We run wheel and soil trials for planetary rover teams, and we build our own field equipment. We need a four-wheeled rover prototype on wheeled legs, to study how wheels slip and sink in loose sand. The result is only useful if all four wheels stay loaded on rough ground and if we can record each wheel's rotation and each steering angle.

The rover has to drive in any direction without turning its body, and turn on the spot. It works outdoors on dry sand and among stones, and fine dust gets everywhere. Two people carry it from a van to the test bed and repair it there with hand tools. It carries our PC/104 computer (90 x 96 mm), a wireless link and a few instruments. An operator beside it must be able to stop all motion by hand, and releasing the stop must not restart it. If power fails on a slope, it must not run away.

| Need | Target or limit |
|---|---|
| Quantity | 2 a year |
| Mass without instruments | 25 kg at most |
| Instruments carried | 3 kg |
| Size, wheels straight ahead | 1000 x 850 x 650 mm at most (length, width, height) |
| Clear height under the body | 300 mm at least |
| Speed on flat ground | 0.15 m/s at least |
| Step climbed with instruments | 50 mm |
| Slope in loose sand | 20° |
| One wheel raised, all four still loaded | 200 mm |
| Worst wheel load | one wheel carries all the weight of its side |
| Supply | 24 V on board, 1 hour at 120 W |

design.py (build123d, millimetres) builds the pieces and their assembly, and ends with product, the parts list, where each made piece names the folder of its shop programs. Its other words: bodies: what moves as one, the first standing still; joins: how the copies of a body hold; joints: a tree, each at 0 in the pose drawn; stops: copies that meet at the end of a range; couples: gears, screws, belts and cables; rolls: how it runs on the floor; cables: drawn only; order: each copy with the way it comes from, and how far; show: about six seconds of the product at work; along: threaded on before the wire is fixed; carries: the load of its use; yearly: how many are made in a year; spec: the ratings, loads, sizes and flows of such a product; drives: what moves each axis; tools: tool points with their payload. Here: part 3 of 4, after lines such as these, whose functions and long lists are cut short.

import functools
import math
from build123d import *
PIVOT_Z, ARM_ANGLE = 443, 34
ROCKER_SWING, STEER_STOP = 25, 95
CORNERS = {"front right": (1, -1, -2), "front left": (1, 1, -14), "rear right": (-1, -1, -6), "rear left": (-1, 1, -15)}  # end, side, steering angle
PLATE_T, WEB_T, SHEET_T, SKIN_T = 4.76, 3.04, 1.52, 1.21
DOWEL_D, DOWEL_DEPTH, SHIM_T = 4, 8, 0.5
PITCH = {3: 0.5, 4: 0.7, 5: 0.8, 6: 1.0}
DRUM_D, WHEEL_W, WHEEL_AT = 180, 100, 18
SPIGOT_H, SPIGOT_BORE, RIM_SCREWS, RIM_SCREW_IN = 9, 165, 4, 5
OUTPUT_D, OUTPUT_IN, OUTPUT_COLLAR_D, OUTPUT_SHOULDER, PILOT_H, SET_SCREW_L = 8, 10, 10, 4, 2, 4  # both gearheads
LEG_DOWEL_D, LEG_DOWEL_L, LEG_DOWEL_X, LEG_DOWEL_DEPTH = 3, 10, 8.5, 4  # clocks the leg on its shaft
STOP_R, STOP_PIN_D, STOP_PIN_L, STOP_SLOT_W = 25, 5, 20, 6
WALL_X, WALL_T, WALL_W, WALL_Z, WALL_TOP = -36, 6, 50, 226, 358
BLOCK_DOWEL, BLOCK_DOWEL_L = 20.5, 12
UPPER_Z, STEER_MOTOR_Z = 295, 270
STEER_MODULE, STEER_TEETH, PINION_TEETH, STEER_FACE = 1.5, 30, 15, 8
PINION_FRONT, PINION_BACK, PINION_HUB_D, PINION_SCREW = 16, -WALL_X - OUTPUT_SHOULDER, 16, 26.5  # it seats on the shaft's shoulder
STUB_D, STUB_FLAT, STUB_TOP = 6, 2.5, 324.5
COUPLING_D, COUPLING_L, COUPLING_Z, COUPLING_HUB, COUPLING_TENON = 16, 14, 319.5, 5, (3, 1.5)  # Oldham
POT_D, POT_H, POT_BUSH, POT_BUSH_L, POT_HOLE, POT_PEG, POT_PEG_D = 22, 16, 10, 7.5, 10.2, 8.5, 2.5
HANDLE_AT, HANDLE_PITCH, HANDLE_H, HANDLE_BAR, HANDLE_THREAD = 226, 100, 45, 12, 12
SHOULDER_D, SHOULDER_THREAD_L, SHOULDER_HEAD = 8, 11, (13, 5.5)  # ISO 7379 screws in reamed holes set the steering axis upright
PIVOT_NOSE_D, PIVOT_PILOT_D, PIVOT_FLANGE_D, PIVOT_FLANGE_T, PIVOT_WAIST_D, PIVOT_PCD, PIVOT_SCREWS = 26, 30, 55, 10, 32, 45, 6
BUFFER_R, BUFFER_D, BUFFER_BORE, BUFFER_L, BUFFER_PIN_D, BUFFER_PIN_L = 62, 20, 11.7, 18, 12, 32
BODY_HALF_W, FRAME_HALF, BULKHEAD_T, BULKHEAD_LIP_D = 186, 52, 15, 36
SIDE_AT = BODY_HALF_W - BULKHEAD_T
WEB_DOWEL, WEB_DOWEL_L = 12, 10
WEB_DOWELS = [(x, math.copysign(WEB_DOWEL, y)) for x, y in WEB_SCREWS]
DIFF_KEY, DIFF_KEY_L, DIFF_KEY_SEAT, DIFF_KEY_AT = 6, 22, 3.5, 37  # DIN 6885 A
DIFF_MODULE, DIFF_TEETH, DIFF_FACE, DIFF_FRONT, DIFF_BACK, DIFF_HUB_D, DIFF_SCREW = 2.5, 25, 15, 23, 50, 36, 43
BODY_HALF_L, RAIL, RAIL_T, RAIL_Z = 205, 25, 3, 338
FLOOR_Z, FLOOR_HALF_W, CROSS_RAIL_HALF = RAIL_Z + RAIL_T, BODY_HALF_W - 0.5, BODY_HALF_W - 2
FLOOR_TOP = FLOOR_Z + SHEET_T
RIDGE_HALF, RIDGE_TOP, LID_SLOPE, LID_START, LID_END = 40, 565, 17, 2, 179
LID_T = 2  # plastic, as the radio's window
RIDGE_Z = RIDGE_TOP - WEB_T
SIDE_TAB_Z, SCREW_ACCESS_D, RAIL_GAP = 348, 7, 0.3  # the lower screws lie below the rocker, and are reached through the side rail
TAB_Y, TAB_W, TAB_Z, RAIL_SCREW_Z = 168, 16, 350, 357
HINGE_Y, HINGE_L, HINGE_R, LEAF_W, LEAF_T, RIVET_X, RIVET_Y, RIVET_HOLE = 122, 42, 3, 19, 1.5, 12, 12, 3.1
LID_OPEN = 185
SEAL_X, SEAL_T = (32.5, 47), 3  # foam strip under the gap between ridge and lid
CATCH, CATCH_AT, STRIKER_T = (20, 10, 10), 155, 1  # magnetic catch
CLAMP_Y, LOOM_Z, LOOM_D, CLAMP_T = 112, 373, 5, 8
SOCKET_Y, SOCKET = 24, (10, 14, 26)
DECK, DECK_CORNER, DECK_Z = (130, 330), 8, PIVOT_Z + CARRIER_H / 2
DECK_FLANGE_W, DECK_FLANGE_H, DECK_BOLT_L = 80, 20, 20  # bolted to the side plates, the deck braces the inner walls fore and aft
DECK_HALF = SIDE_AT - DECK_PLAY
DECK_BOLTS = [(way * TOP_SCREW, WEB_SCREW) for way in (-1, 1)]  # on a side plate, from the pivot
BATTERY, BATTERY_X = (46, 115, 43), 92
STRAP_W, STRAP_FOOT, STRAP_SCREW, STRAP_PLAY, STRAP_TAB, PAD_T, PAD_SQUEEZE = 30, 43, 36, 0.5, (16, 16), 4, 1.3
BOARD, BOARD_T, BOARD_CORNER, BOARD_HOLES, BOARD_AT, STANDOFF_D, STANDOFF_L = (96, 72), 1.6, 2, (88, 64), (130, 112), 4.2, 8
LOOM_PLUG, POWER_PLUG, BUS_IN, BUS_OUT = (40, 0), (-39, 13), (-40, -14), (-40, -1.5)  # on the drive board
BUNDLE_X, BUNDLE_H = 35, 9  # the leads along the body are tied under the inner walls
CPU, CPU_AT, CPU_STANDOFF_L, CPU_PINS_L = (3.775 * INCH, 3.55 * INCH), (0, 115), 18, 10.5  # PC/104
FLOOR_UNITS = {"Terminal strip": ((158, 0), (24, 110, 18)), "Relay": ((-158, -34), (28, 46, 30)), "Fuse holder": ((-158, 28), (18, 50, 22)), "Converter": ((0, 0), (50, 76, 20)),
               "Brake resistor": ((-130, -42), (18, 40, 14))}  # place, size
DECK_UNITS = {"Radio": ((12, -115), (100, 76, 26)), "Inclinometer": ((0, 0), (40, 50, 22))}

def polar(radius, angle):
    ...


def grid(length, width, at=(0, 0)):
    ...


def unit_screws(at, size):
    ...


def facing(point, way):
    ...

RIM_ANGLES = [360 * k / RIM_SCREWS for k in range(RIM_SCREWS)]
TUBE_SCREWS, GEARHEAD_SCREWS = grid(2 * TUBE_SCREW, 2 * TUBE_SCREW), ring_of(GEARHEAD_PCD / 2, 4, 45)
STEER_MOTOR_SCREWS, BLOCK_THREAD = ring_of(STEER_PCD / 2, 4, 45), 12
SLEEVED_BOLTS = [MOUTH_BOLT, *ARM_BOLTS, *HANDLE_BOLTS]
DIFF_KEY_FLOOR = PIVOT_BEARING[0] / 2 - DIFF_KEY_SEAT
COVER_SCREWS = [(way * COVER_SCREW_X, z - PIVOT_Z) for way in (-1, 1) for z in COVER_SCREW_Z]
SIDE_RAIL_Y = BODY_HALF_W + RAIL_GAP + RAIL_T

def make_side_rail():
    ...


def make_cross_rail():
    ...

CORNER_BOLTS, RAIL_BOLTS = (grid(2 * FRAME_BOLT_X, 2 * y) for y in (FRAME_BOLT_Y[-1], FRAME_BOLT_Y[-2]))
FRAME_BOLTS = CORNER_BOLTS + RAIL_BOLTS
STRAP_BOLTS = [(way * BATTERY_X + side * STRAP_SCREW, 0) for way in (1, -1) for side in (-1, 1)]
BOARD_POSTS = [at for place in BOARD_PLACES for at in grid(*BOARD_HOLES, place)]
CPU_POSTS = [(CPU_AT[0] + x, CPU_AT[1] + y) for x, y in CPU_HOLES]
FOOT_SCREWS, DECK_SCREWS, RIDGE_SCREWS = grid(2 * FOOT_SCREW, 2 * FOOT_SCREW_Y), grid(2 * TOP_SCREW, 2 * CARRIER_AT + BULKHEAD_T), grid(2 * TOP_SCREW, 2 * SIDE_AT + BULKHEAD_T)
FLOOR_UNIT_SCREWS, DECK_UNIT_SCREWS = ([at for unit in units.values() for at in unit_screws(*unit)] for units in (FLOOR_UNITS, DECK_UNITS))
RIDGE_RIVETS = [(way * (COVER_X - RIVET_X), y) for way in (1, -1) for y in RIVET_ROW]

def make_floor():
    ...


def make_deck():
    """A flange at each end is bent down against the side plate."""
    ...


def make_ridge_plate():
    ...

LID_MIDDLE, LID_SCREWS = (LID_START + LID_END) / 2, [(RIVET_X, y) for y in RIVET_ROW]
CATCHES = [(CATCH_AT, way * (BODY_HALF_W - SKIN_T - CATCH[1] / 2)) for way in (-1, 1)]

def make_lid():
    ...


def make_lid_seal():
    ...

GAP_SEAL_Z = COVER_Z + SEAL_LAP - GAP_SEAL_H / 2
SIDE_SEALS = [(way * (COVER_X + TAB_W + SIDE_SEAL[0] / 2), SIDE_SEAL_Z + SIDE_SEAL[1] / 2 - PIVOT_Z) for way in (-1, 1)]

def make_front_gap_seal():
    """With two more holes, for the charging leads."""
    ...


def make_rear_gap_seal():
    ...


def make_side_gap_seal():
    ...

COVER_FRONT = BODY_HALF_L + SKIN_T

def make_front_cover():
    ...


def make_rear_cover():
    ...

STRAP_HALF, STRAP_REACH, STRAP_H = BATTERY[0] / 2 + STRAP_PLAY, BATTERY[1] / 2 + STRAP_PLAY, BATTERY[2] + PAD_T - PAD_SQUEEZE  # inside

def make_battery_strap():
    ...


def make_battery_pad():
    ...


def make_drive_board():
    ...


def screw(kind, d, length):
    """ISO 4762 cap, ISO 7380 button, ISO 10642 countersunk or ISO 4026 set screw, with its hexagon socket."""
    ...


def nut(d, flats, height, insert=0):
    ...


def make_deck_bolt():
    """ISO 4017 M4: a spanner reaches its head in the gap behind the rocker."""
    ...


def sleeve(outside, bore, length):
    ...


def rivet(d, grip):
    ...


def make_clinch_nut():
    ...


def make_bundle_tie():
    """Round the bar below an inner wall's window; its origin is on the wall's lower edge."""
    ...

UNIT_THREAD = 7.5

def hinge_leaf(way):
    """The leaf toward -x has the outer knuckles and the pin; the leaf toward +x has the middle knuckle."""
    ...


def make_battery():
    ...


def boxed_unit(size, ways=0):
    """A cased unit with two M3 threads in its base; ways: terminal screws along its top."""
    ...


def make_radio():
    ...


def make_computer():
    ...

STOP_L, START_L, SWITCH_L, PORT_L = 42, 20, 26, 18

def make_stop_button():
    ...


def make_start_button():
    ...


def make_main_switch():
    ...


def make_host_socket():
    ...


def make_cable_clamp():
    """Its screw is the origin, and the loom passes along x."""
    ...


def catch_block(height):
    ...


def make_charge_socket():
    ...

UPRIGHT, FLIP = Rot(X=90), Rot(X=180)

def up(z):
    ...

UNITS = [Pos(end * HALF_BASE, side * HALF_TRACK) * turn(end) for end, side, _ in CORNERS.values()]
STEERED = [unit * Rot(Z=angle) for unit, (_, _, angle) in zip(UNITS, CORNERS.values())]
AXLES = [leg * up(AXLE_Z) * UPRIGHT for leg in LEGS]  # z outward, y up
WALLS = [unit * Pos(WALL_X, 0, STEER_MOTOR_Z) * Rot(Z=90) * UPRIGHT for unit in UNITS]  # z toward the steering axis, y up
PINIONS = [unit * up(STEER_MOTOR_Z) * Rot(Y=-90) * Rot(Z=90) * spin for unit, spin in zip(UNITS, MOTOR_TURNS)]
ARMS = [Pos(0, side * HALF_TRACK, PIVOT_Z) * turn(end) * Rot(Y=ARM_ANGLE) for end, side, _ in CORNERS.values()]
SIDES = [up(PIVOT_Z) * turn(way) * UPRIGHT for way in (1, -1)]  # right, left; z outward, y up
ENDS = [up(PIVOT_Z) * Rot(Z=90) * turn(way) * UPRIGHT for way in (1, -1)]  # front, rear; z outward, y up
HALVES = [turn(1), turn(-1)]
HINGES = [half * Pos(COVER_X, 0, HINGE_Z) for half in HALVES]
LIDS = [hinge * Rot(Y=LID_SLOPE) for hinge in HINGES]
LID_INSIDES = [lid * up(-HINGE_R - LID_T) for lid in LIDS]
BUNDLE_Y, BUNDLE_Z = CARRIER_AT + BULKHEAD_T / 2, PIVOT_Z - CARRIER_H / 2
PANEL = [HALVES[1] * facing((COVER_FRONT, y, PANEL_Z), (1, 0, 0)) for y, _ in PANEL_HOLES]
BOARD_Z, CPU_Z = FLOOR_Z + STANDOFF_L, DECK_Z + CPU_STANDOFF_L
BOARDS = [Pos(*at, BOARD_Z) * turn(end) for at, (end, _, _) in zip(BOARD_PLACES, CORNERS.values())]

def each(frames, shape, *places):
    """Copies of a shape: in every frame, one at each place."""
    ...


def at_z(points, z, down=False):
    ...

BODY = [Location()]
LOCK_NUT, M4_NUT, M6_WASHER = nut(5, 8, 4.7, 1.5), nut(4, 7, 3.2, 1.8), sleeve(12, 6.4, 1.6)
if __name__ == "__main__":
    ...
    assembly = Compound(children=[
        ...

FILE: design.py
        *each([Pos(x, y, BUNDLE_Z) for x, y in grid(2 * BUNDLE_X, 2 * BUNDLE_Y)], make_bundle_tie(), Rot(Z=90) * UPRIGHT),  # Bundle tie
        *each(HALVES, make_side_rail(), Pos(0, -SIDE_RAIL_Y, RAIL_Z)),  # Side rail
        *each(HALVES, make_cross_rail(), Pos(BODY_HALF_L, 0, FLOOR_TOP) * Rot(Z=90)),  # Cross rail
        up(FLOOR_Z) * make_floor(),  # Floor-1
        *each(BODY, screw("button", 4, 16), *at_z(CORNER_BOLTS, RAIL_Z, True)),  # Corner bolt
        *each(BODY, screw("button", 4, 12), *at_z(RAIL_BOLTS, FLOOR_Z, True)),  # Rail bolt
        *each(BODY, M4_NUT, *at_z(FRAME_BOLTS, FLOOR_TOP + RAIL_T)),  # Frame nut
        *each(BODY, screw("button", 5, 16), *at_z(FOOT_SCREWS, RAIL_Z, True)),  # Foot screw
        make_front_cover(),  # Front cover-1
        HALVES[1] * make_rear_cover(),  # Rear cover-1
        *each(SIDES, screw("button", 3, 6), *at_z(COVER_SCREWS, BODY_HALF_W)),  # Cover screw
        *each(ENDS, screw("button", 3, 6), *at_z([(way * TAB_Y, RAIL_SCREW_Z - PIVOT_Z) for way in (-1, 1)], COVER_FRONT)),  # Tab screw
        ENDS[0] * Pos(0, GAP_SEAL_Z - PIVOT_Z, BODY_HALF_L - SEAL_T) * make_front_gap_seal(),  # Front gap seal-1
        ENDS[1] * Pos(0, GAP_SEAL_Z - PIVOT_Z, BODY_HALF_L - SEAL_T) * make_rear_gap_seal(),  # Rear gap seal-1
        *each(SIDES, make_side_gap_seal(), *at_z(SIDE_SEALS, BODY_HALF_W + RAIL_GAP - SEAL_T)),  # Side gap seal
        up(RIDGE_Z) * make_ridge_plate(),  # Ridge plate-1
        *each(BODY, screw("button", 4, 10), *at_z(RIDGE_SCREWS, RIDGE_TOP)),  # Ridge screw
        *each(HINGES, hinge_leaf(-1), Pos(0, -HINGE_Y), Pos(0, HINGE_Y)),  # Ridge leaf
        *each(LIDS, hinge_leaf(1), Pos(0, -HINGE_Y), Pos(0, HINGE_Y)),  # Lid leaf
        *each(BODY, rivet(3, LEAF_T + WEB_T), *at_z(RIDGE_RIVETS, RIDGE_TOP + LEAF_T)),  # Ridge rivet
        *each(HALVES, make_lid_seal(), Pos(sum(SEAL_X) / 2, 0, RIDGE_Z - SEAL_T)),  # Lid seal
        *each(LID_INSIDES, make_lid(), Pos(LID_MIDDLE, 0)),  # Lid
        *each(LID_INSIDES, screw("button", 3, 10), *at_z(LID_SCREWS, LID_T + LEAF_T)),  # Lid screw
        *each(LID_INSIDES, sleeve(7, 3.2, 0.5), *at_z(LID_SCREWS, 0, True)),  # Lid washer
        *each(LID_INSIDES, nut(3, 5.5, 2.4, 1.6), *at_z(LID_SCREWS, -0.5, True)),  # Lid nut
        *each(LID_INSIDES, catch_block(STRIKER_T), *at_z(CATCHES, 0)),  # Lid striker
        *each(LID_INSIDES, catch_block(CATCH[2]), *at_z(CATCHES, -STRIKER_T)),  # Lid magnet
        *each(HALVES, make_cable_clamp(), *[Pos(BODY_HALF_L - RAIL_T - CLAMP_T, way * CLAMP_Y, RAIL_SCREW_Z) for way in (-1, 1)]),  # Cable clamp
        *each(ENDS, screw("button", 3, 10), *at_z([(way * CLAMP_Y, RAIL_SCREW_Z - PIVOT_Z) for way in (-1, 1)], BODY_HALF_L)),  # Clamp screw
        Pos(BODY_HALF_L, SOCKET_Y, RAIL_SCREW_Z) * make_charge_socket(),  # Charge socket-1
        facing((BODY_HALF_L + SOCKET[0] - 3, SOCKET_Y, RAIL_SCREW_Z), (1, 0, 0)) * screw("cap", 3, 12),  # Socket screw-1
        *each(HALVES, make_battery(), Pos(BATTERY_X, 0, FLOOR_TOP)),  # Battery
        *each(HALVES, make_battery_pad(), Pos(BATTERY_X, 0, FLOOR_TOP + STRAP_H - PAD_T)),  # Battery pad
        *each(HALVES, make_battery_strap(), Pos(BATTERY_X, 0, FLOOR_TOP)),  # Battery strap
        *each(BODY, screw("button", 4, 6), *at_z(STRAP_BOLTS, FLOOR_Z, True)),  # Strap bolt
        *each(HALVES, make_clinch_nut(), *at_z([(BATTERY_X + side * STRAP_SCREW, 0) for side in (-1, 1)], FLOOR_TOP + SHEET_T)),  # Strap nut
        *each(BODY, sleeve(STANDOFF_D, 3, STANDOFF_L), *at_z(BOARD_POSTS, FLOOR_Z)),  # Standoff
        *each(BODY, sleeve(STANDOFF_D, 3, CPU_STANDOFF_L), *at_z(CPU_POSTS, DECK_Z)),  # Computer standoff
        *each(BOARDS, make_drive_board()),  # Drive board
        *each(BODY, screw("button", 3, 6), *at_z(BOARD_POSTS, BOARD_Z + BOARD_T), *at_z(CPU_POSTS, CPU_Z + BOARD_T)),  # Board screw
        Pos(*FLOOR_UNITS["Terminal strip"][0], FLOOR_TOP) * boxed_unit(FLOOR_UNITS["Terminal strip"][1], 10),  # Terminal strip-1
        Pos(*FLOOR_UNITS["Relay"][0], FLOOR_TOP) * boxed_unit(FLOOR_UNITS["Relay"][1], 4),  # Relay-1
        Pos(*FLOOR_UNITS["Brake resistor"][0], FLOOR_TOP) * boxed_unit(FLOOR_UNITS["Brake resistor"][1], 1),  # Brake resistor-1
        Pos(*FLOOR_UNITS["Fuse holder"][0], FLOOR_TOP) * boxed_unit(FLOOR_UNITS["Fuse holder"][1]),  # Fuse holder-1
        Pos(*FLOOR_UNITS["Converter"][0], FLOOR_TOP) * boxed_unit(FLOOR_UNITS["Converter"][1], 2),  # Converter-1
        up(DECK_Z) * make_deck(),  # Deck-1
        *each(BODY, screw("button", 4, 10), *at_z(DECK_SCREWS, DECK_Z + SHEET_T)),  # Deck screw
        *each(SIDES, make_clinch_nut(), *at_z(DECK_BOLTS, DECK_HALF - SHEET_T, True)),  # Deck nut
        *each(SIDES, make_deck_bolt(), *at_z(DECK_BOLTS, BODY_HALF_W)),  # Deck bolt
        Pos(*CPU_AT, CPU_Z) * make_computer(),  # Computer-1
        Pos(*DECK_UNITS["Radio"][0], DECK_Z + SHEET_T) * make_radio(),  # Radio-1
        Pos(*DECK_UNITS["Inclinometer"][0], DECK_Z + SHEET_T) * boxed_unit(DECK_UNITS["Inclinometer"][1]),  # Inclinometer-1
        *each(BODY, screw("button", 3, 8), *at_z(FLOOR_UNIT_SCREWS, FLOOR_Z, True), *at_z(DECK_UNIT_SCREWS, DECK_Z, True)),  # Unit screw
        PANEL[0] * make_stop_button(),  # Stop button-1
        PANEL[0] * up(-SKIN_T) * FLIP * nut(22, 27, 5),  # Stop button nut-1
        PANEL[1] * make_start_button(),  # Start button-1
        PANEL[2] * make_main_switch(),  # Main switch-1
        PANEL[3] * make_host_socket(),  # Host socket-1
        *each(PANEL[1:], nut(12, 18, 6), up(-SKIN_T) * FLIP),  # Panel nut
    ])


# ---- The product
ALU, SHEET_ALU, STAINLESS, STRONG_STAINLESS = "aluminium 6061-T6", "aluminium 5052-H32", "stainless steel 303", "stainless steel 420"
BRIGHT, BLACK = "aluminium", "black paint"


def made(name, material=ALU, finish=BRIGHT):
    return {name: {"folder": name.lower().replace(" ", "_"), "material": material, "finish": finish}}


def standard(size, *names):
    return {name: {"bought": size, "finish": "stainless steel"} for name in names}


def bought(what, finish, material, grams, threads=(), **more):
    return {"bought": what, "finish": finish, "material": material, "grams": grams, **({"threads": list(threads)} if threads else {}), **more}


def hard_pin(d, length):
    return bought(f"hardened dowel pin, 50 HRC, {d} m6 x {length}, to ISO 8734", "stainless steel", STRONG_STAINLESS, round(0.0061 * d * d * length, 1))


def thread(d, start, end, male=False, pitch=None):
    return {"male": male, "d": d, "pitch": pitch or PITCH[d], "from": list(start), "to": list(end)}


def face_threads(places, depth):
    return [thread(3, (*at, 0), (*at, depth)) for at in places]


def cased(name, what, finish, grams):
    size = {**FLOOR_UNITS, **DECK_UNITS}[name][1]
    return {name: bought(what, finish, "PA6", grams, face_threads(unit_screws((0, 0), size), UNIT_THREAD))}


WHEEL_UNIT = "DC gear motor 24 V 20 W, 32 mm, 318:1, keyed shaft, with 500-line encoder and spring-applied brake 20 mN m"
STEER_UNIT = "DC gear motor 24 V 8 W, 36 mm, 369:1, keyed shaft on two ball bearings"
POT, HINGE, BEARING_6808 = "rotary potentiometer 5k, 22 mm, bush M10x0.75", "butt hinge 42 x 38", "sealed ball bearing 6808-2RS 40 x 52 x 7"
OLDHAM = "Oldham coupling 16 x 14, bores 6, for 0.5 mm of offset"
# Screws in tapped holes, set screws and the shaft nuts go in with medium threadlocker
# The differential is greased, the open steering gears have a dry film that holds no sand, and all circuit boards have a conformal coat
PIECES = {}
for piece in ("Wheel drum", "Inner disc", "Outer disc", "Bearing spacer", "Motor tube", "Brake cap", "Leg plate", "Leg block", "Steering disc", "Gear sleeve", "Gear collar", "Bearing block", "Steering wall", "Pinion support", "Clevis",
              "Arm", "Arm sleeve", "Outer apex plate", "Inner apex plate", "Stop block", "Channel spacer", "Plate spacer", "Pivot hub", "Side gear spacer", "Inner wall", "Side plate", "Cross web", "Side rail", "Cross rail"):
    PIECES |= made(piece)
for piece in ("Arm channel", "Sensor bracket", "Floor", "Deck", "Battery strap"):
    PIECES |= made(piece, SHEET_ALU)
for piece in ("Front cover", "Rear cover", "Ridge plate"):
    PIECES |= made(piece, SHEET_ALU, BLACK)
for piece in ("Drive hub", "Pinion pin"):
    PIECES |= made(piece, STRONG_STAINLESS, "stainless steel")
PIECES |= {
    **made("Steering shaft", STAINLESS, "stainless steel"),
    **made("Lid", "ASA", "black plastic"),
    **made("Half shaft", "alloy steel 42CrMo4", "zinc steel"),
    **made("Pinion bush", "phosphor bronze", "bronze"),
    **made("Felt ring", "felt", "grey felt"),
    **made("Battery pad", "foam", "black rubber"),
    **made("Lid seal", "foam", "black rubber"),
    **made("Front gap seal", "foam", "black rubber"),
    **made("Rear gap seal", "foam", "black rubber"),
    **made("Side gap seal", "foam", "black rubber"),
    **made("Drive board", "FR4", "green plastic"),
    **standard("ISO10642 M3x8", "Rim screw", "Gearhead screw"),
    **standard("ISO10642 M5x12", "Leg plate screw"),
    **standard(f"ISO4017 M4x{DECK_BOLT_L}", "Deck bolt"),
    **standard("ISO4026 M3x4", "Pinion set screw"),
    **standard("ISO4026 M3x5", "Coupling set screw"),
    **standard("ISO4026 M4x4", "Hub set screw"),
    **standard("ISO4026 M5x6", "Side gear set screw"),
    **standard("ISO4762 M3x12", "Steering motor screw", "Socket screw"),
    **standard("ISO4762 M4x16", "Support screw"),
    **standard("ISO4762 M4x20", "Bracket screw"),
    **standard("ISO4762 M5x12", "Pivot screw"),
    **standard("ISO4762 M5x16", "Block screw"),
    **standard("ISO4762 M5x20", "Clevis screw"),
    **standard("ISO4762 M5x35", "Leg screw"),
    **standard("ISO4762 M5x50", "Handle screw"),
    **standard("ISO4762 M5x55", "Channel bolt"),
    **standard("ISO4762 M6x16", "Stop block screw"),
    **standard("ISO7380 M3x6", "Cover screw", "Tab screw", "Board screw"),
    **standard("ISO7380 M3x8", "Unit screw"),
    **standard("ISO7380 M3x10", "Clamp screw"),
    "Lid screw": {"bought": "ISO7380 M3x10", "finish": "blackened steel"},
    **standard("ISO7380 M4x6", "Strap bolt"),
    **standard("ISO7380 M4x10", "Ridge screw", "Deck screw"),
    **standard("ISO7380 M4x12", "Rail bolt"),
    **standard("ISO7380 M4x16", "Corner bolt"),
    **standard("ISO7380 M5x12", "Tube screw", "Web screw"),
    **standard("ISO7380 M5x16", "Foot screw"),
    **standard("ISO4762 M5x60", "Apex bolt"),
    **standard("ISO7380 M6x10", "Pinion pin screw"),
    **standard("ISO7089 M3", "Lid washer"),
    **standard("ISO7089 M6", "Pinion pin washer", "Clevis washer"),
    **standard("ISO10511 M3", "Lid nut"),
    **standard("ISO10511 M4", "Bracket nut", "Frame nut"),
    **standard("CLINCH M4", "Strap nut", "Deck nut"),
    **standard("ISO7040 M5", "Channel nut", "Apex nut"),
    **standard("ISO7040 M6", "Clevis nut"),
    **standard("ISO4035 M10x0.75", "Potentiometer nut"),
    **standard("ISO4035 M12x1", "Shaft nut", "Panel nut"),
    "Steering stop pin": hard_pin(STOP_PIN_D, STOP_PIN_L),
    **standard(f"ISO2338 {LEG_DOWEL_D}x{LEG_DOWEL_L}", "Leg dowel"),
    **standard(f"ISO2338 {DOWEL_D}x{BLOCK_DOWEL_L}", "Block dowel"),
    **standard(f"ISO2338 {DOWEL_D}x{WEB_DOWEL_L}", "Web dowel"),
    "Hub pin": bought("coiled spring pin ISO 8748 6 x 40, heavy duty", "stainless steel", STRONG_STAINLESS, 6.5),
    "Clevis bolt": bought("shoulder screw ISO 7379 8 x 50, M6", "stainless steel", STRONG_STAINLESS, 26, [thread(6, (0, 0, -WALL_W), (0, 0, -WALL_W - SHOULDER_THREAD_L), True)]),
    "Clevis shim": bought("shim washer DIN 988 8 x 14 x 0.5", "stainless steel", "stainless steel 304", 0.4),
    "Side gear shim": bought("shim washer DIN 988 20 x 28 x 0.5", "steel", "steel", 1.2),
    "Wave washer": bought("wave spring washer for a 28 mm bearing seat, free height 2.5, 60 N at 1", "stainless steel", "stainless spring steel 301", 0.5),
    "Support bush": bought("plain bush 8 x 10 x 5, bronze with PTFE lining", "bronze", "phosphor bronze", 1.2),
    "Buffer pin": hard_pin(BUFFER_PIN_D, BUFFER_PIN_L),
    **standard("STANDOFF M3x8", "Standoff"),
    **standard("STANDOFF M3x18", "Computer standoff"),
    **standard("sealed ball bearing 6902-2RS 15 x 28 x 7", "Steering bearing inner ring", "Steering bearing outer ring"),
    **standard("sealed ball bearing 6004-2RS 20 x 42 x 12", "Pivot bearing inner ring", "Pivot bearing outer ring"),
    "Ridge rivet": {"bought": f"RIVET 3x{LEAF_T + WEB_T:g}", "finish": BLACK},
    "Wheel bearing inner ring": bought(BEARING_6808, "steel", "bearing steel 100Cr6", 12),
    "Wheel bearing outer ring": bought(BEARING_6808, "steel", "bearing steel 100Cr6", 21),
    "Circlip": bought("circlip DIN 471 40 x 1.75", "blackened steel", "spring steel", 6, flexible=True),
    "Gear key": bought("parallel key DIN 6885 A 5 x 5 x 12", "steel", "steel C45", 2),
    "Side gear key": bought("parallel key DIN 6885 A 6 x 6 x 22", "steel", "steel C45", 6),
    **{f"Coupling {name} hub": bought(OLDHAM, BRIGHT, ALU, 2.4, [thread(3, (COUPLING_D / 2, 0, COUPLING_HUB / 2), (STUB_D / 2, 0, COUPLING_HUB / 2))]) for name in ("lower", "upper")},
    "Coupling disc": bought(OLDHAM, "black plastic", "acetal (POM)", 1),
    "Wheel gearhead": bought(WHEEL_UNIT, "steel", "steel", 205, face_threads(GEARHEAD_SCREWS, -UNIT_THREAD)),
    "Wheel motor": bought(WHEEL_UNIT, "black paint", "steel", 115),
    "Wheel encoder": bought(WHEEL_UNIT, "black plastic", "PA6", 10),
    "Wheel brake": bought(WHEEL_UNIT, "black paint", "steel", 70),
    "Handle": bought("aluminium bow handle, 100 between centres, M5", BLACK, ALU, 65, [thread(5, (way * HANDLE_PITCH / 2, 0, 0), (way * HANDLE_PITCH / 2, 0, HANDLE_THREAD)) for way in (-1, 1)]),
    "Wheel output shaft": bought(WHEEL_UNIT, "steel", "steel", 15),
    "Steering gearhead": bought(STEER_UNIT, "black paint", "steel", 135, face_threads(STEER_MOTOR_SCREWS, -UNIT_THREAD)),
    "Steering motor": bought(STEER_UNIT, "zinc steel", "steel", 68),
    "Steering brush cap": bought(STEER_UNIT, "black plastic", "PA6", 5),
    "Steering output shaft": bought(STEER_UNIT, "steel", "steel", 14),
    "Steering gear": bought("stock straight bevel gear, module 1.5, 30 teeth, hardened and plated, bore 15 with keyway", "steel", "steel C45", 70),
    "Steering pinion": bought("stock straight bevel pinion, module 1.5, 15 teeth, hardened and plated, bore 8 with keyway", "steel", "steel C45", 24, [thread(3, (0, PINION_HUB_D / 2, PINION_SCREW), (0, OUTPUT_D / 2, PINION_SCREW))]),
    "Side gear": bought("stock mitre gear, module 2.5, 25 teeth, hardened, bore 20 with keyway and set screw", "blackened steel", "steel C45", 260,
                        [thread(5, (0, DIFF_HUB_D / 2, DIFF_SCREW), (0, DIFF_KEY_FLOOR + DIFF_KEY + 0.3, DIFF_SCREW))]),
    "Differential pinion": bought("stock mitre gear, module 2.5, 25 teeth, hardened, bore 20", "blackened steel", "steel C45", 265),
    "Potentiometer": bought(POT, "dark grey plastic", "PA6", 16, [thread(POT_BUSH, (0, 0, 0), (0, 0, -POT_BUSH_L), True, 0.75)]),
    "Potentiometer shaft": bought(POT, "steel", "steel", 5),
    "Ridge leaf": bought(HINGE, BLACK, "steel", 14),
    "Lid leaf": bought(HINGE, BLACK, "steel", 10),
    "Lid magnet": bought("self-adhesive magnetic catch 20 x 10 x 10, 5 N", "black plastic", "PA6", 5),
    "Lid striker": bought("self-adhesive steel striker plate 20 x 10 x 1", "zinc steel", "steel", 1.6),
    "Rocker buffer": bought("polyurethane rubber buffer sleeve 20 x 11.7 x 18, 90 Shore A", "black rubber", "TPU", 4.5),
    "Motor tie": bought("nylon cable tie 3.6 x 140", "black plastic", "PA6", 0.6),
    "Bundle tie": bought("nylon cable tie 3.6 x 140", "black plastic", "PA6", 0.6),
    "Cable grommet": bought("split rubber grommet for a 33 mm bore and a 4 mm cable", "black rubber", "rubber EPDM", 4),
    "Cable clamp": bought("nylon cable clamp for 5 mm cable, M3", "white plastic", "PA6", 2, [thread(3, (0, 0, 0), (CLAMP_T, 0, 0))]),
    "Charge socket": bought("two-pole charging socket 24 V 15 A", "#8c2a32 plastic", "PA6", 8),

    "Battery": bought("NiMH battery pack 12 V 5 Ah, ten sub-C cells, with thermal fuse", "dark green plastic", "PVC", 720),
    "Computer": bought("PC/104 computer 5 V 6 W with Ethernet, RS-232C and RS-485", "green plastic", "FR4", 120),
    "Stop button": bought("emergency stop button 22 mm, latching, 24 V 3 A", "red plastic", "PA6", 45, [thread(22, (0, 0, 0), (0, 0, -12), True, 1.5)]),
    "Stop button nut": bought("ring nut M22x1.5", "black plastic", "PA6", 3, [thread(22, (0, 0, 0), (0, 0, 5), False, 1.5)]),
    "Start button": bought("push button 12 mm, momentary, 24 V 2 A", "green plastic", "PA6", 6, [thread(12, (0, 0, 0), (0, 0, -10), True, 1)]),
    "Main switch": bought("two-pole toggle switch 24 V 20 A", "chrome", "brass", 25, [thread(12, (0, 0, 0), (0, 0, -10), True, 1)]),
    "Host socket": bought("round five-pin panel socket for RS-232C", "chrome", "brass", 12, [thread(12, (0, 0, 0), (0, 0, -10), True, 1)]),
    **cased("Terminal strip", "terminal strip, ten ways with bridges, 20 A", "black plastic", 70),
    **cased("Relay", "two-pole changeover power relay, coil 24 V with diode, contacts 30 A", "black plastic", 55),
    **cased("Brake resistor", "aluminium-housed wirewound brake resistor 2.2 ohm 10 W", "aluminium", 18),
    **cased("Fuse holder", "fuse holder with blade fuse 10 A", "black plastic", 18),
    **cased("Converter", "DC-DC converter 24 V (18 to 36) to 5 V 25 W", "aluminium", 110),
    **cased("Radio", "wireless Ethernet bridge 5 V 3 W with stub antenna", "grey plastic", 130),
    **cased("Inclinometer", "two-axis inclinometer with rate gyro 5 V 0.3 W", "blue paint", 60),
}


def copies(name, k=0, per=1):
    """The k-th set of a piece's copies."""
    return [f"{name}-{k * per + i + 1}" for i in range(per)]


def one(name, k=0):
    return f"{name}-{k + 1}"


def sets(k, *names):
    """The k-th set of each piece; (name, n) where a set has n copies."""
    return [copy for name in names for copy in (copies(name, k) if isinstance(name, str) else copies(name[0], k, name[1]))]


def point(frame, x=0, y=0, z=0):
    return [round(v, 3) for v in (frame * Pos(x, y, z)).position]


def way(frame, x=0, y=0, z=0):
    return [round(v, 6) for v in (frame * Pos(x, y, z)).position - frame.position]


def put(names, towards=None, travel=30):
    return {"put": [names] if isinstance(names, str) else names, **({"from": towards, "travel": travel} if towards else {})}


def tied(names):
    return {"put": names, "in_place": "tied"}


def group(name, steps, towards, travel):
    return [{"group": name, "steps": steps}, put("@" + name, towards, travel)]


def bearing(kind, k):
    return [one(kind + " bearing inner ring", k), one(kind + " bearing outer ring", k)]


ABOVE, BELOW = [0, 0, 1], [0, 0, -1]
ROCKERS, PINION_NAMES, LID_NAMES = ("right rocker", "left rocker"), ("front pinion", "rear pinion"), ("front lid", "rear lid")
COVERS, COUPLING = ("Front cover-1", "Rear cover-1"), ("Coupling lower hub", "Coupling disc", "Coupling upper hub")
BODIES, JOINTS, JOINS, COUPLES, STOPS, DRIVES = {"body": ["Floor-1"]}, [], [], [], [], []

for k, name in enumerate(ROCKERS):
    BODIES[name] = sets(k, "Outer apex plate", "Inner apex plate", ("Channel spacer", 4), "Plate spacer", ("Apex bolt", 9), ("Apex nut", 9), "Pivot hub", ("Pivot screw", PIVOT_SCREWS), "Hub pin",
                        ("Stop block", 2), ("Stop block screw", 4), "Half shaft", ("Pivot bearing inner ring", 2), "Side gear", "Side gear key", "Side gear set screw", "Side gear shim", "Side gear spacer")
    JOINTS.append({"name": name, "type": "hinge", "on": "body", "moves": name, "at": point(SIDES[k], z=SIDE_AT), "axis": [0, 1, 0], "range": [-ROCKER_SWING, ROCKER_SWING], "holds_by": "load"})
    STOPS += [{"joint": name, "at": end, "between": [block, one("Rocker buffer", k)]} for block, end in zip(copies("Stop block", k, 2), (ROCKER_SWING, -ROCKER_SWING)[::1 - 2 * k])]
    JOINS += [[one(a, k), one(b, k), "press"] for a, b in (("Hub pin", "Pivot hub"), ("Hub pin", "Half shaft"), ("Buffer pin", "Side plate"), ("Rocker buffer", "Buffer pin"))]
    JOINS.append([one("Pinion bush", k), one("Differential pinion", k), "glue"])  # with retaining compound, so that the reamed bore keeps its size
    for j, housing in enumerate(("Inner wall", "Side plate")):
        inner, outer = bearing("Pivot", 2 * k + j)
        JOINS += [[inner, one("Half shaft", k), "press"], [outer, one(housing, k), "press"]]
for k, name in enumerate(PINION_NAMES):
    BODIES[name] = sets(k, "Differential pinion", "Pinion bush")
    JOINTS.append({"name": name, "type": "hinge", "on": "body", "moves": name, "at": point(ENDS[k], z=DIFF_BACK), "axis": [1, 0, 0]})
    COUPLES.append({"follows": name, "drive": ROCKERS[0], "ratio": 1 - 2 * k, "between": [one("Differential pinion", k), "Side gear-1"]})
COUPLES.append({"follows": ROCKERS[1], "drive": PINION_NAMES[0], "ratio": -1, "between": ["Side gear-2", "Differential pinion-1"]})
for k, name in enumerate(LID_NAMES):
    BODIES[name] = sets(k, "Lid", ("Lid leaf", 2), ("Lid screw", 4), ("Lid washer", 4), ("Lid nut", 4), ("Lid striker", 2))
    JOINTS.append({"name": name, "type": "hinge", "on": "body", "moves": name, "at": point(HINGES[k]), "axis": way(HINGES[k], y=-1), "range": [0, LID_OPEN], "holds_by": "hand"})  # two magnets hold it shut
    STOPS.append({"joint": name, "at": 0, "between": [one("Lid", k), COVERS[k]]})
    JOINS += [[striker, one("Lid", k), "glue"] for striker in copies("Lid striker", k, 2)] + [[magnet, COVERS[k], "glue"] for magnet in copies("Lid magnet", k, 2)]
    JOINS.append([one("Lid seal", k), "Ridge plate-1", "glue"])

for k, (corner, (end, side, angle)) in enumerate(CORNERS.items()):
    rocker, steering, motor, wheel = ROCKERS[side > 0], corner + " steering", corner + " steering motor", corner + " wheel"
    BODIES[rocker] += sets(k, "Handle", ("Handle screw", 2), "Arm", ("Arm sleeve", len(SLEEVED_BOLTS)), "Arm channel", "Channel bolt", "Channel nut", "Clevis", ("Clevis bolt", 2), ("Clevis shim", 2), ("Clevis washer", 2), ("Clevis nut", 2),
                           "Steering wall", ("Bearing block", 2), ("Block dowel", 4), ("Block screw", 2), ("Clevis screw", 2), "Wave washer", "Pinion support", "Support bush", ("Support screw", 2),
                           ("Bracket screw", 2), ("Bracket nut", 2), "Sensor bracket", "Potentiometer", "Potentiometer nut", "Steering stop pin", ("Steering bearing outer ring", 2),
                           "Steering gearhead", "Steering motor", "Steering brush cap", ("Steering motor screw", 4), "Motor tie")
    BODIES[corner + " leg"] = sets(k, "Steering shaft", ("Steering bearing inner ring", 2), "Gear sleeve", "Gear key", "Steering gear", "Gear collar", "Shaft nut", *COUPLING, ("Coupling set screw", 2),
                                   "Potentiometer shaft", "Steering disc", "Leg block", "Leg dowel", ("Leg screw", 2), "Leg plate", ("Leg plate screw", 4), ("Tube screw", 4), "Motor tube", "Wheel gearhead", "Wheel motor",
                                   "Wheel encoder", ("Gearhead screw", 4), ("Wheel bearing inner ring", 2), ("Bearing spacer", 2), "Circlip", "Wheel brake", "Brake cap", "Cable grommet")
    BODIES[motor] = sets(k, "Steering output shaft", "Steering pinion", "Pinion set screw")
    BODIES[wheel] = sets(k, "Wheel drum", "Inner disc", "Outer disc", ("Rim screw", 2 * RIM_SCREWS), "Drive hub", "Hub set screw", "Felt ring", ("Wheel bearing outer ring", 2), "Wheel output shaft")
    JOINTS += [
        {"name": steering, "type": "hinge", "on": rocker, "moves": corner + " leg", "at": point(UNITS[k], z=STEER_MOTOR_Z), "axis": ABOVE, "range": [-STEER_STOP - angle, STEER_STOP - angle]},
        {"name": motor, "type": "hinge", "on": rocker, "moves": motor, "at": point(WALLS[k]), "axis": way(UNITS[k], x=-1)},
        {"name": wheel, "type": "hinge", "on": corner + " leg", "moves": wheel, "at": point(AXLES[k], z=WHEEL_AT + WHEEL_W / 2), "axis": way(AXLES[k], z=side)}]
    COUPLES.append({"follows": motor, "drive": steering, "ratio": -STEER_TEETH / PINION_TEETH, "between": sets(k, "Steering pinion", "Steering gear")})
    STOPS += [{"joint": steering, "at": stop - angle, "between": sets(k, "Steering disc", "Steering stop pin")} for stop in (-STEER_STOP, STEER_STOP)]
    # Steering: 14 mN m x 369 x 0.52 x 2 x 0.95 = 5.1 N m. Wheel: 22 mN m x 318 x 0.6 = 4.2 N m. The bridges' current limits set the peaks.
    DRIVES += [{"joint": steering, "by": sets(k, "Steering gearhead", "Steering output shaft"), "rated": 5.1, "peak": 9.2, "speed": 43, "brake": False},
               {"joint": wheel, "by": sets(k, "Wheel gearhead", "Wheel output shaft"), "rated": 4, "peak": 6, "speed": 120, "brake": True}]
    JOINS += [[one("Felt ring", k), one("Inner disc", k), "glue"], [one("Circlip", k), one("Motor tube", k), "snap"], [one("Steering stop pin", k), one("Bearing block", 2 * k), "press"]]
    JOINS += [[one(a, k), one(b, k), "press"] for a, b in (("Cable grommet", "Brake cap"), ("Leg dowel", "Leg block"), ("Support bush", "Pinion support"))]
    JOINS.append([one("Motor tie", k), one("Steering motor", k), "tie"])
    for j, disc in enumerate(("Inner disc", "Outer disc")):
        JOINS.append([bearing("Wheel", 2 * k + j)[1], one(disc, k), "press"])
        JOINS += [[name, one("Bearing block", 2 * k + j), "press"] for name in copies("Block dowel", 2 * k + j, 2)]
for name, (end, (x, _)) in zip(copies("Web dowel", 0, 2 * len(WEB_DOWELS)), [(end, at) for end in (1, -1) for at in WEB_DOWELS]):
    JOINS.append([name, one("Side plate" if abs(x) > SIDE_AT else "Inner wall", end * x > 0), "press"])
JOINS += [[one("Bundle tie", k), one("Inner wall", k % 2), "tie"] for k in range(4)]
JOINS += [["Front gap seal-1", COVERS[0], "glue"], ["Rear gap seal-1", COVERS[1], "glue"]]
JOINS += [[name, one("Side rail", k), "glue"] for k in range(2) for name in copies("Side gap seal", k, 2)]
JOINS += [[name, "Floor-1", "press"] for name in copies("Standoff", 0, len(BOARD_POSTS))] + [[name, "Deck-1", "press"] for name in copies("Computer standoff", 0, len(CPU_POSTS))]
JOINS += [[one("Battery pad", k), one("Battery strap", k), "glue"] for k in range(2)]
JOINS += [[name, one("Battery strap", k), "press"] for k in range(2) for name in copies("Strap nut", k, 2)]  # clinched, like the standoffs
JOINS += [[name, "Deck-1", "press"] for name in copies("Deck nut", 0, 4)]


def half_axle(k):
    out, back = way(SIDES[k], z=1), way(SIDES[k], z=-1)
    return [put(one("Half shaft", k)), put(bearing("Pivot", 2 * k), back, 50), put(one("Inner wall", k), back, 50), put(one("Side gear spacer", k), back, 40), put(one("Side gear shim", k), back, 40),
            put(one("Side gear key", k), ABOVE, 15), put(one("Side gear", k), back, 30), put(one("Side gear set screw", k), ABOVE, 15),
            put(bearing("Pivot", 2 * k + 1), out, 110), put(one("Side plate", k), out, 110), put(one("Buffer pin", k), out, 15), put(one("Rocker buffer", k), out, 25)]


def cross_frame():
    front, rear = way(ENDS[0], z=1), way(ENDS[1], z=1)

    def pinion(k):
        return group(PINION_NAMES[k], [put(one("Differential pinion", k)), put(one("Pinion bush", k), (front, rear)[k], 30)], front, 110)

    return [put("Cross web-2"), put("Pinion pin-1", front, 10), put("Pinion pin washer-2", rear), put("Pinion pin screw-2", rear), *pinion(1),
            *group("right half axle", half_axle(0), front, 110), *group("left half axle", half_axle(1), front, 110), put(copies("Web dowel", 1, 8), rear), put(copies("Web screw", 1, 8), rear), *pinion(0),
            put("Cross web-1", front), put(copies("Web dowel", 0, 8), front), put(copies("Web screw", 0, 8), front), put("Pinion pin washer-1", front), put("Pinion pin screw-1", front)]


def body_steps():
    front, rear, right, left = [1, 0, 0], [-1, 0, 0], [0, -1, 0], [0, 1, 0]
    posts = len(BOARD_POSTS)
    steps = [put("Floor-1"), put(copies("Standoff", 0, posts), BELOW), put(copies("Side rail", 0, 2), BELOW), put(copies("Cross rail", 0, 2), ABOVE),
             put(sets(0, ("Corner bolt", 4), ("Rail bolt", 4)), BELOW), put(copies("Frame nut", 0, len(FRAME_BOLTS)), ABOVE), put(copies("Battery", 0, 2), ABOVE, 50)]
    for k in range(2):
        steps += group(f"strap {k + 1}", [put(one("Battery strap", k)), put(copies("Strap nut", k, 2), ABOVE, 50), put(one("Battery pad", k), BELOW, 50)], ABOVE, 50)
    steps += [put(copies("Strap bolt", 0, 4), BELOW), put(copies("Drive board", 0, 4), ABOVE), put(copies("Board screw", 0, posts), ABOVE),
              put([one(name) for name in FLOOR_UNITS], ABOVE, 50), put(copies("Unit screw", 0, len(FLOOR_UNIT_SCREWS)), BELOW), put(copies("Cable clamp", 0, 4), ABOVE),
              put(copies("Clamp screw", 0, 2), front), put(copies("Clamp screw", 1, 2), rear), put("Charge socket-1", front), put("Socket screw-1", front),
              *group("cross frame", cross_frame(), ABOVE, 80), put(copies("Foot screw", 0, 4), BELOW), tied(copies("Bundle tie", 0, 4))]
    steps += group("deck", [put("Deck-1"), put(copies("Deck nut", 0, 2), left), put(copies("Deck nut", 1, 2), right),
                            put(copies("Computer standoff", 0, 4), BELOW), put("Computer-1", ABOVE), put(copies("Board screw", posts // 4, 4), ABOVE),
                            put([one(name) for name in DECK_UNITS], ABOVE), put(copies("Unit screw", 0, len(FLOOR_UNIT_SCREWS + DECK_UNIT_SCREWS))[len(FLOOR_UNIT_SCREWS):], BELOW)], ABOVE, 110)
    panel = [put(["Stop button-1", "Start button-1", "Main switch-1", "Host socket-1"], rear, 50), put(["Stop button nut-1", *copies("Panel nut", 0, 3)], front, 50)]
    steps += [put(copies("Deck bolt", 0, 2), right), put(copies("Deck bolt", 1, 2), left),
              put(copies("Deck screw", 0, 4), ABOVE), put(COVERS[0], front, 180), *group("rear cover", [put(COVERS[1]), *panel], rear, 180), put(copies("Lid magnet", 0, 4), ABOVE),
              put(copies("Cover screw", 0, 4), right), put(copies("Cover screw", 1, 4), left),
              put(copies("Side gap seal", 0, 2), left), put(copies("Side gap seal", 1, 2), right), put(["Front gap seal-1", "Rear gap seal-1"], ABOVE), put(copies("Tab screw", 0, 2), front), put(copies("Tab screw", 1, 2), rear)]
    roof = [put("Ridge plate-1"), *[put(sets(k, "Ridge leaf", "Lid leaf"), ABOVE) for k in range(4)], put(copies("Ridge rivet", 0, 8), ABOVE)]
    for k in range(2):
        over, under = way(LIDS[k], z=1), way(LIDS[k], z=-1)
        roof += [put(one("Lid", k), under), put(copies("Lid screw", k, 4), over), put(copies("Lid washer", k, 4), under), put(copies("Lid nut", k, 4), under),
                 put(copies("Lid striker", k, 2), under), put(one("Lid seal", k), BELOW)]
    return steps + [*group("roof", roof, ABOVE, 60), put(copies("Ridge screw", 0, 4), ABOVE)]


def rocker_steps(k):
    out, back = way(SIDES[k], z=1), way(SIDES[k], z=-1)
    steps = [put(one("Inner apex plate", k)), put(copies("Stop block", k, 2), back), put(copies("Stop block screw", k, 4), out)]
    for j in (k, k + 2):
        sleeves = put(copies("Arm sleeve", j, len(SLEEVED_BOLTS)), out, 45)
        steps += group(f"arm {j + 1}", [put(one("Arm", j)), sleeves, put(one("Arm channel", j), way(ARMS[j], z=1), 70), put(one("Channel bolt", j), out, 60), put(one("Channel nut", j), back),
                                          put(one("Handle", j), out), put(copies("Handle screw", j, 2), back, 60)], out, 80)
    steps += [put(copies("Channel spacer", 2 * k + j, 2), way(ARMS[arm], z=-1), 70) for j, arm in enumerate((k + 2 * k, k + 2 - 2 * k))]
    steps += [put(one("Pivot hub", k), out, 80), put(copies("Pivot screw", k, PIVOT_SCREWS), back), put(one("Plate spacer", k), out, 50), put(one("Outer apex plate", k), out), put(copies("Apex bolt", k, 9), out, 70), put(copies("Apex nut", k, 9), back)]
    return [*group(ROCKERS[k], steps, out, 100), put(one("Hub pin", k), ABOVE, 45)]


def wheel_steps(k):
    out, back = way(AXLES[k], z=1), way(AXLES[k], z=-1)

    def rim(row):
        return [put(one("Rim screw", (2 * k + row) * RIM_SCREWS + j), way(AXLES[k], *polar(1, angle)), 20) for j, angle in enumerate(RIM_ANGLES)]

    return [put(one("Motor tube", k)), put(sets(k, "Wheel gearhead", "Wheel motor", "Wheel encoder", "Wheel brake", "Wheel output shaft"), back, 130), put(copies("Gearhead screw", k, 4), out),
            *group(f"inner disc {k + 1}", [put(one("Inner disc", k)), put(bearing("Wheel", 2 * k), out), put(one("Felt ring", k), back)], out, 120),
            put(one("Bearing spacer", 2 * k), out, 100), put(one("Circlip", k), out, 70), put(one("Bearing spacer", 2 * k + 1), out, 70), put(one("Drive hub", k), out),
            put(one("Wheel drum", k), out, 120), *rim(0), *group(f"outer disc {k + 1}", [put(one("Outer disc", k)), put(bearing("Wheel", 2 * k + 1), back)], out, 45), *rim(1),
            put(one("Hub set screw", k), way(AXLES[k], x=1), 15)]


def corner_steps(k):
    nose, tail, key_side, out, back = way(UNITS[k], x=1), way(UNITS[k], x=-1), way(STEERED[k], x=1), way(AXLES[k], z=1), way(AXLES[k], z=-1)
    wall = [put(one("Steering wall", k)), put(sets(k, "Steering gearhead", "Steering motor", "Steering brush cap", "Steering output shaft"), tail), put(copies("Steering motor screw", k, 4), nose),
            put(one("Steering pinion", k), nose), put(one("Pinion set screw", k), way(PINIONS[k], y=1), 15),
            *group(f"support {k + 1}", [put(one("Pinion support", k)), put(one("Support bush", k), nose, 15)], nose, 30), put(copies("Support screw", k, 2), tail)]
    sensor = [put(one("Sensor bracket", k)), put(sets(k, "Potentiometer", "Potentiometer shaft"), ABOVE), put(one("Potentiometer nut", k), BELOW)]
    leg = [put(one("Leg block", k)), put(one("Leg dowel", k), ABOVE, 15), put(one("Leg plate", k), out), put(copies("Leg plate screw", k, 4), out), *group(f"wheel {k + 1}", wheel_steps(k), out, 30),
           *group(f"brake cap {k + 1}", [put(one("Brake cap", k)), put(one("Cable grommet", k), back, 15)], back, 30), put(copies("Tube screw", k, 4), back)]
    steps = [put(one("Bearing block", 2 * k)), put(bearing("Steering", 2 * k), BELOW), put(one("Steering stop pin", k), BELOW), put(one("Steering shaft", k), BELOW, 110), put(one("Gear sleeve", k), ABOVE, 100),
             put(one("Gear key", k), key_side, 15), *group(f"wall {k + 1}", wall, tail, 40), put(copies("Block dowel", 2 * k, 2), tail), put(copies("Block screw", k, 2), tail),
             put(one("Steering gear", k), ABOVE, 90), put(one("Gear collar", k), ABOVE, 70), put(one("Bearing block", 2 * k + 1), ABOVE, 70), put(copies("Block dowel", 2 * k + 1, 2), tail),
             put(one("Clevis", k), tail), put(copies("Clevis screw", k, 2), tail, 50), put(one("Wave washer", k), ABOVE, 60), put(bearing("Steering", 2 * k + 1), ABOVE, 60),
             put(one("Shaft nut", k), ABOVE, 50), put(sets(k, *COUPLING), ABOVE, 45), *group(f"sensor {k + 1}", sensor, ABOVE, 40), put(copies("Bracket screw", k, 2), tail, 50), put(copies("Bracket nut", k, 2), nose, 8),
             put(copies("Coupling set screw", k, 2), key_side, 15), put(one("Steering disc", k), BELOW), *group(f"leg {k + 1}", leg, way(AXLES[k], y=-1), 10), put(copies("Leg screw", k, 2), BELOW, 45)]
    outboard, inboard = ([0, sign * list(CORNERS.values())[k][1], 0] for sign in (1, -1))
    return [*group(f"corner {k + 1}", steps, nose, 50), put(copies("Clevis shim", k, 2), outboard), put(copies("Clevis bolt", k, 2), outboard, 65),
            put(copies("Clevis washer", k, 2), inboard), put(copies("Clevis nut", k, 2), inboard), tied([one("Motor tie", k)])]


def cable(d, colour, *through):
    """through: (body, place) or (body, place, direction)."""
    places = [Vector(*step[1]) for step in through]
    ways = [step[2] if len(step) > 2 else (places[min(k + 1, len(places) - 1)] - places[max(k - 1, 0)]).normalized() for k, step in enumerate(through)]
    return {"d": d, "finish": colour, "through": [[step[0], list(step[1]), [round(v, 3) for v in towards]] for step, towards in zip(through, ways)]}


def wire(d, colour, start, end, *via):
    """A lead inside the body; start and end: (terminal, the way out of it)."""
    return cable(d, colour, ("body", start[0], start[1]), *[("body", at) for at in via], ("body", end[0], [-v for v in end[1]]))


def terminal(name, dx=0, dy=0):
    (x, y), size = {**FLOOR_UNITS, **DECK_UNITS}[name]
    return (x + dx, y + dy, (FLOOR_TOP if name in FLOOR_UNITS else DECK_Z + SHEET_T) + size[2]), ABOVE


def pole(k, sign):
    """The far end of the plug on a pack's lead."""
    return point(HALVES[k], BATTERY_X + 11, sign * (BATTERY[1] / 2 + PACK_PLUG_L), FLOOR_TOP + 32), way(HALVES[k], y=sign)


def pack_plug(k, sign):
    end, outward = pole(k, sign)
    return cable(7, RED if sign > 0 else DARK, ("body", tuple(Vector(*end) - Vector(*outward) * PACK_PLUG_L)), ("body", end))


def bundle(side, slot, heading):
    """A lead's way through the two ties on one side, in one of their six places; heading: forward or rearward."""
    y, z = side * (BUNDLE_Y + 4.5 * (slot % 3 - 1)), BUNDLE_Z - 2.5 - 4 * (slot // 3)
    return [(heading * x, y, z) for x in (-FRAME_HALF - 8, -BUNDLE_X, BUNDLE_X, FRAME_HALF + 8)]


def plug(k, at):
    return point(BOARDS[k], *at, BOARD_T), ABOVE


def behind(k, length, dy=0, dz=0):
    return point(PANEL[k], dz, dy, -length), [1, 0, 0]


def port(x):
    return (CPU_AT[0] + x, CPU_AT[1] - 37, CPU_Z + BOARD_T + 9), ABOVE


def strip(place, row):
    """One of the two screws of a way on the terminal strip."""
    return terminal("Terminal strip", 6 * row, 10 * place - 45)


def relay(place, row):
    """Its ways: the first pole's make contact and common; the two break contacts; the second pole's make contact and common; the coil."""
    return terminal("Relay", 7 * row, 9 * place - 13.5)


def pair(plus, minus, *via):
    """A red and a black lead that run together; plus and minus: (start, end)."""
    return [wire(2, RED, *plus, *via), wire(2, DARK, *minus, *[(x, y, z + 2.5) for x, y, z in via])]


def power(k, sign):
    return plug(k, (POWER_PLUG[0], POWER_PLUG[1] + 2 * sign))


def charge(dy):
    return (BODY_HALF_L, SOCKET_Y + dy, LOOM_Z), [-1, 0, 0]


# Rails (the terminal strip's ways 0 to 3 are bridged as 0 V, 4 and 5 as switched 24 V, 6 to 8 as motor 24 V):
#   24 V battery, 10 A, 29 V when full: two packs in series, each on two plugs > fuse > main switch > strip. The charging socket lies between fuse and switch.
#   24 V motors, 8 A peak: strip > the relay's first contact > strip > J1 of each drive board. Its break contact lays this rail on 0 V through the brake resistor,
#     so that motors which a slope drives can't keep the boards alive.
#   24 V relay coil, 0.1 A: fuse > the main switch's second pole > stop button > start button, with the relay's second contact across it > coil.
#     Stop button and main switch each drop the relay, and only the start button brings the motors' rail back.
#   5 V computer, 2 A: strip > converter > computer and radio. The computer feeds the inclinometer.
#   5 V corner, 0.1 A: the regulator on each drive board, for its controller, encoder and potentiometer.
# Each corner's loom leaves J3 of its board: wheel motor on bridge U1 (limited to 1.36 A), steering motor on bridge U2 (0.64 A),
# encoder and potentiometer on the controller U3. The computer commands the boards over RS-485, in at J2 and on at J5; each board biases the idle line, and the last one ends it.
# Without its supply, the relay K1 on each board shorts both motors, which alone would let the rover creep at under 10 mm/s on a slope of 20 degrees.
# The wheel motors' spring-applied brakes hold it there: their coils lie straight on the board's 24 V, by way of J3, and close with it. There are no fans.
RED, DARK, GREY, PALE = "#8c2a32 plastic", "black rubber", "grey plastic", "light grey plastic"
PACK_PLUG_L = 12
CABLES = [
    *[pack_plug(k, sign) for k in range(2) for sign in (1, -1)],
    wire(3, RED, pole(0, 1), pole(1, -1), (90, 80, 386), *bundle(1, 5, -1), (-90, 80, 386)),
    wire(3, DARK, pole(0, -1), strip(1, -1), (122, -80, 380), (144, -54, 390)),
    wire(3, RED, pole(1, 1), terminal("Fuse holder", 0, -15), (-122, -80, 380), (-136, -40, 392), (-148, 0, 390)),
    wire(3, RED, terminal("Fuse holder", 0, 15), behind(2, SWITCH_L, 2), (-152, 52, 405), (-148, 60, 450)),
    wire(3, RED, behind(2, SWITCH_L, -2), strip(4, -1), (-135, 56, 448), (-100, 55, 410), *bundle(1, 0, 1), (135, 25, 400)),
    wire(3, RED, strip(4, 1), relay(0, -1), (145, -42, 404), *bundle(-1, 0, -1), (-145, -55, 404)),
    wire(3, RED, relay(0, 1), strip(7, 1), (-132, -54, 398), *bundle(-1, 3, 1), (140, -25, 406)),
    wire(2, RED, relay(1, 1), terminal("Brake resistor", 4.5), (-140, -40, 384), (-127, -42, 374)),
    wire(2, DARK, terminal("Brake resistor", -4.5), relay(3, 1), (-134, -36, 375), (-142, -26, 385)),
    wire(2, RED, terminal("Fuse holder", -4, 15), behind(2, SWITCH_L, -2, 4), (-160, 46, 405), (-156, 52, 455)),
    wire(2, RED, behind(2, SWITCH_L, 2, 4), behind(0, STOP_L, 6), (-150, 76, 480), (-128, 125, 478), (-134, 160, 469)),
    wire(2, RED, behind(0, STOP_L, -6), behind(1, START_L, 2), (-145, 140, 465), (-160, 108, 465)),
    wire(2, RED, behind(1, START_L, 2), relay(2, -1), (-160, 90, 445), (-166, 10, 415)),
    wire(2, RED, behind(1, START_L, -2), relay(2, 1), (-156, 86, 445), (-152, 10, 415)),
    wire(2, RED, relay(2, 1), relay(3, -1), (-158, -25, 381)),
    wire(2, DARK, relay(3, 1), strip(1, 1), (-140, -44, 406), *bundle(-1, 1, 1), (145, -58, 396)),
    wire(2, RED, charge(3.5), terminal("Fuse holder", 4, 15), (180, 34, 382), (140, 54, 394), *bundle(1, 3, -1), (-135, 52, 396)),
    wire(2, DARK, charge(-3.5), strip(2, 1), (184, 14, 380), (170, -12, 384)),
    *pair((strip(5, -1), terminal("Converter", 12.5, 16.5)), (strip(2, -1), terminal("Converter", 12.5, -16.5)), (130, -10, 396), (85, -6, 398), (42, -2, 390)),
    wire(4, GREY, terminal("Converter", -12, 16), port(-24), (-40, 25, 388), (-72, 40, 405), (-84, 62, 460), (-72, 74, 520), (-42, 78, 532)),
    wire(4, GREY, terminal("Converter", -12, -16), terminal("Radio", -40, 25), (-40, -25, 388), (-74, -35, 410), (-84, -60, 460), (-74, -84, 520), (-48, -90, 530)),
    wire(4, GREY, port(0), terminal("Radio", -12, 25), (0, 50, 536), (0, 0, 538), (0, -62, 534)),
    wire(3, GREY, port(12), terminal("Inclinometer", 12, 12), (12, 45, 532)),
    wire(3, GREY, port(-12), behind(3, PORT_L), (-35, 70, 538), (-90, 50, 518), (-150, 24, 472)),
    wire(3, GREY, port(24), plug(1, BUS_IN), (45, 82, 530), (78, 92, 500), (90, 97, 430)),
    wire(3, GREY, plug(1, BUS_OUT), plug(0, BUS_IN), (82, 84, 404), (72, 0, 410), (84, -98, 402)),
    wire(3, GREY, plug(0, BUS_OUT), plug(2, BUS_IN), (84, -90, 392), *bundle(-1, 5, -1), (-84, -80, 388)),
    wire(3, GREY, plug(2, BUS_OUT), plug(3, BUS_IN), (-82, -84, 404), (-72, 0, 412), (-84, 98, 402)),
    *pair((strip(6, -1), power(0, 1)), (strip(0, -1), power(0, -1)), (140, -62, 402), (105, -90, 392)),
    *pair((strip(8, -1), power(1, 1)), (strip(3, 1), power(1, -1)), (150, 58, 404), (108, 110, 390)),
    wire(2, RED, strip(6, 1), power(2, 1), (148, -50, 410), *bundle(-1, 2, -1), (-82, -108, 392)),
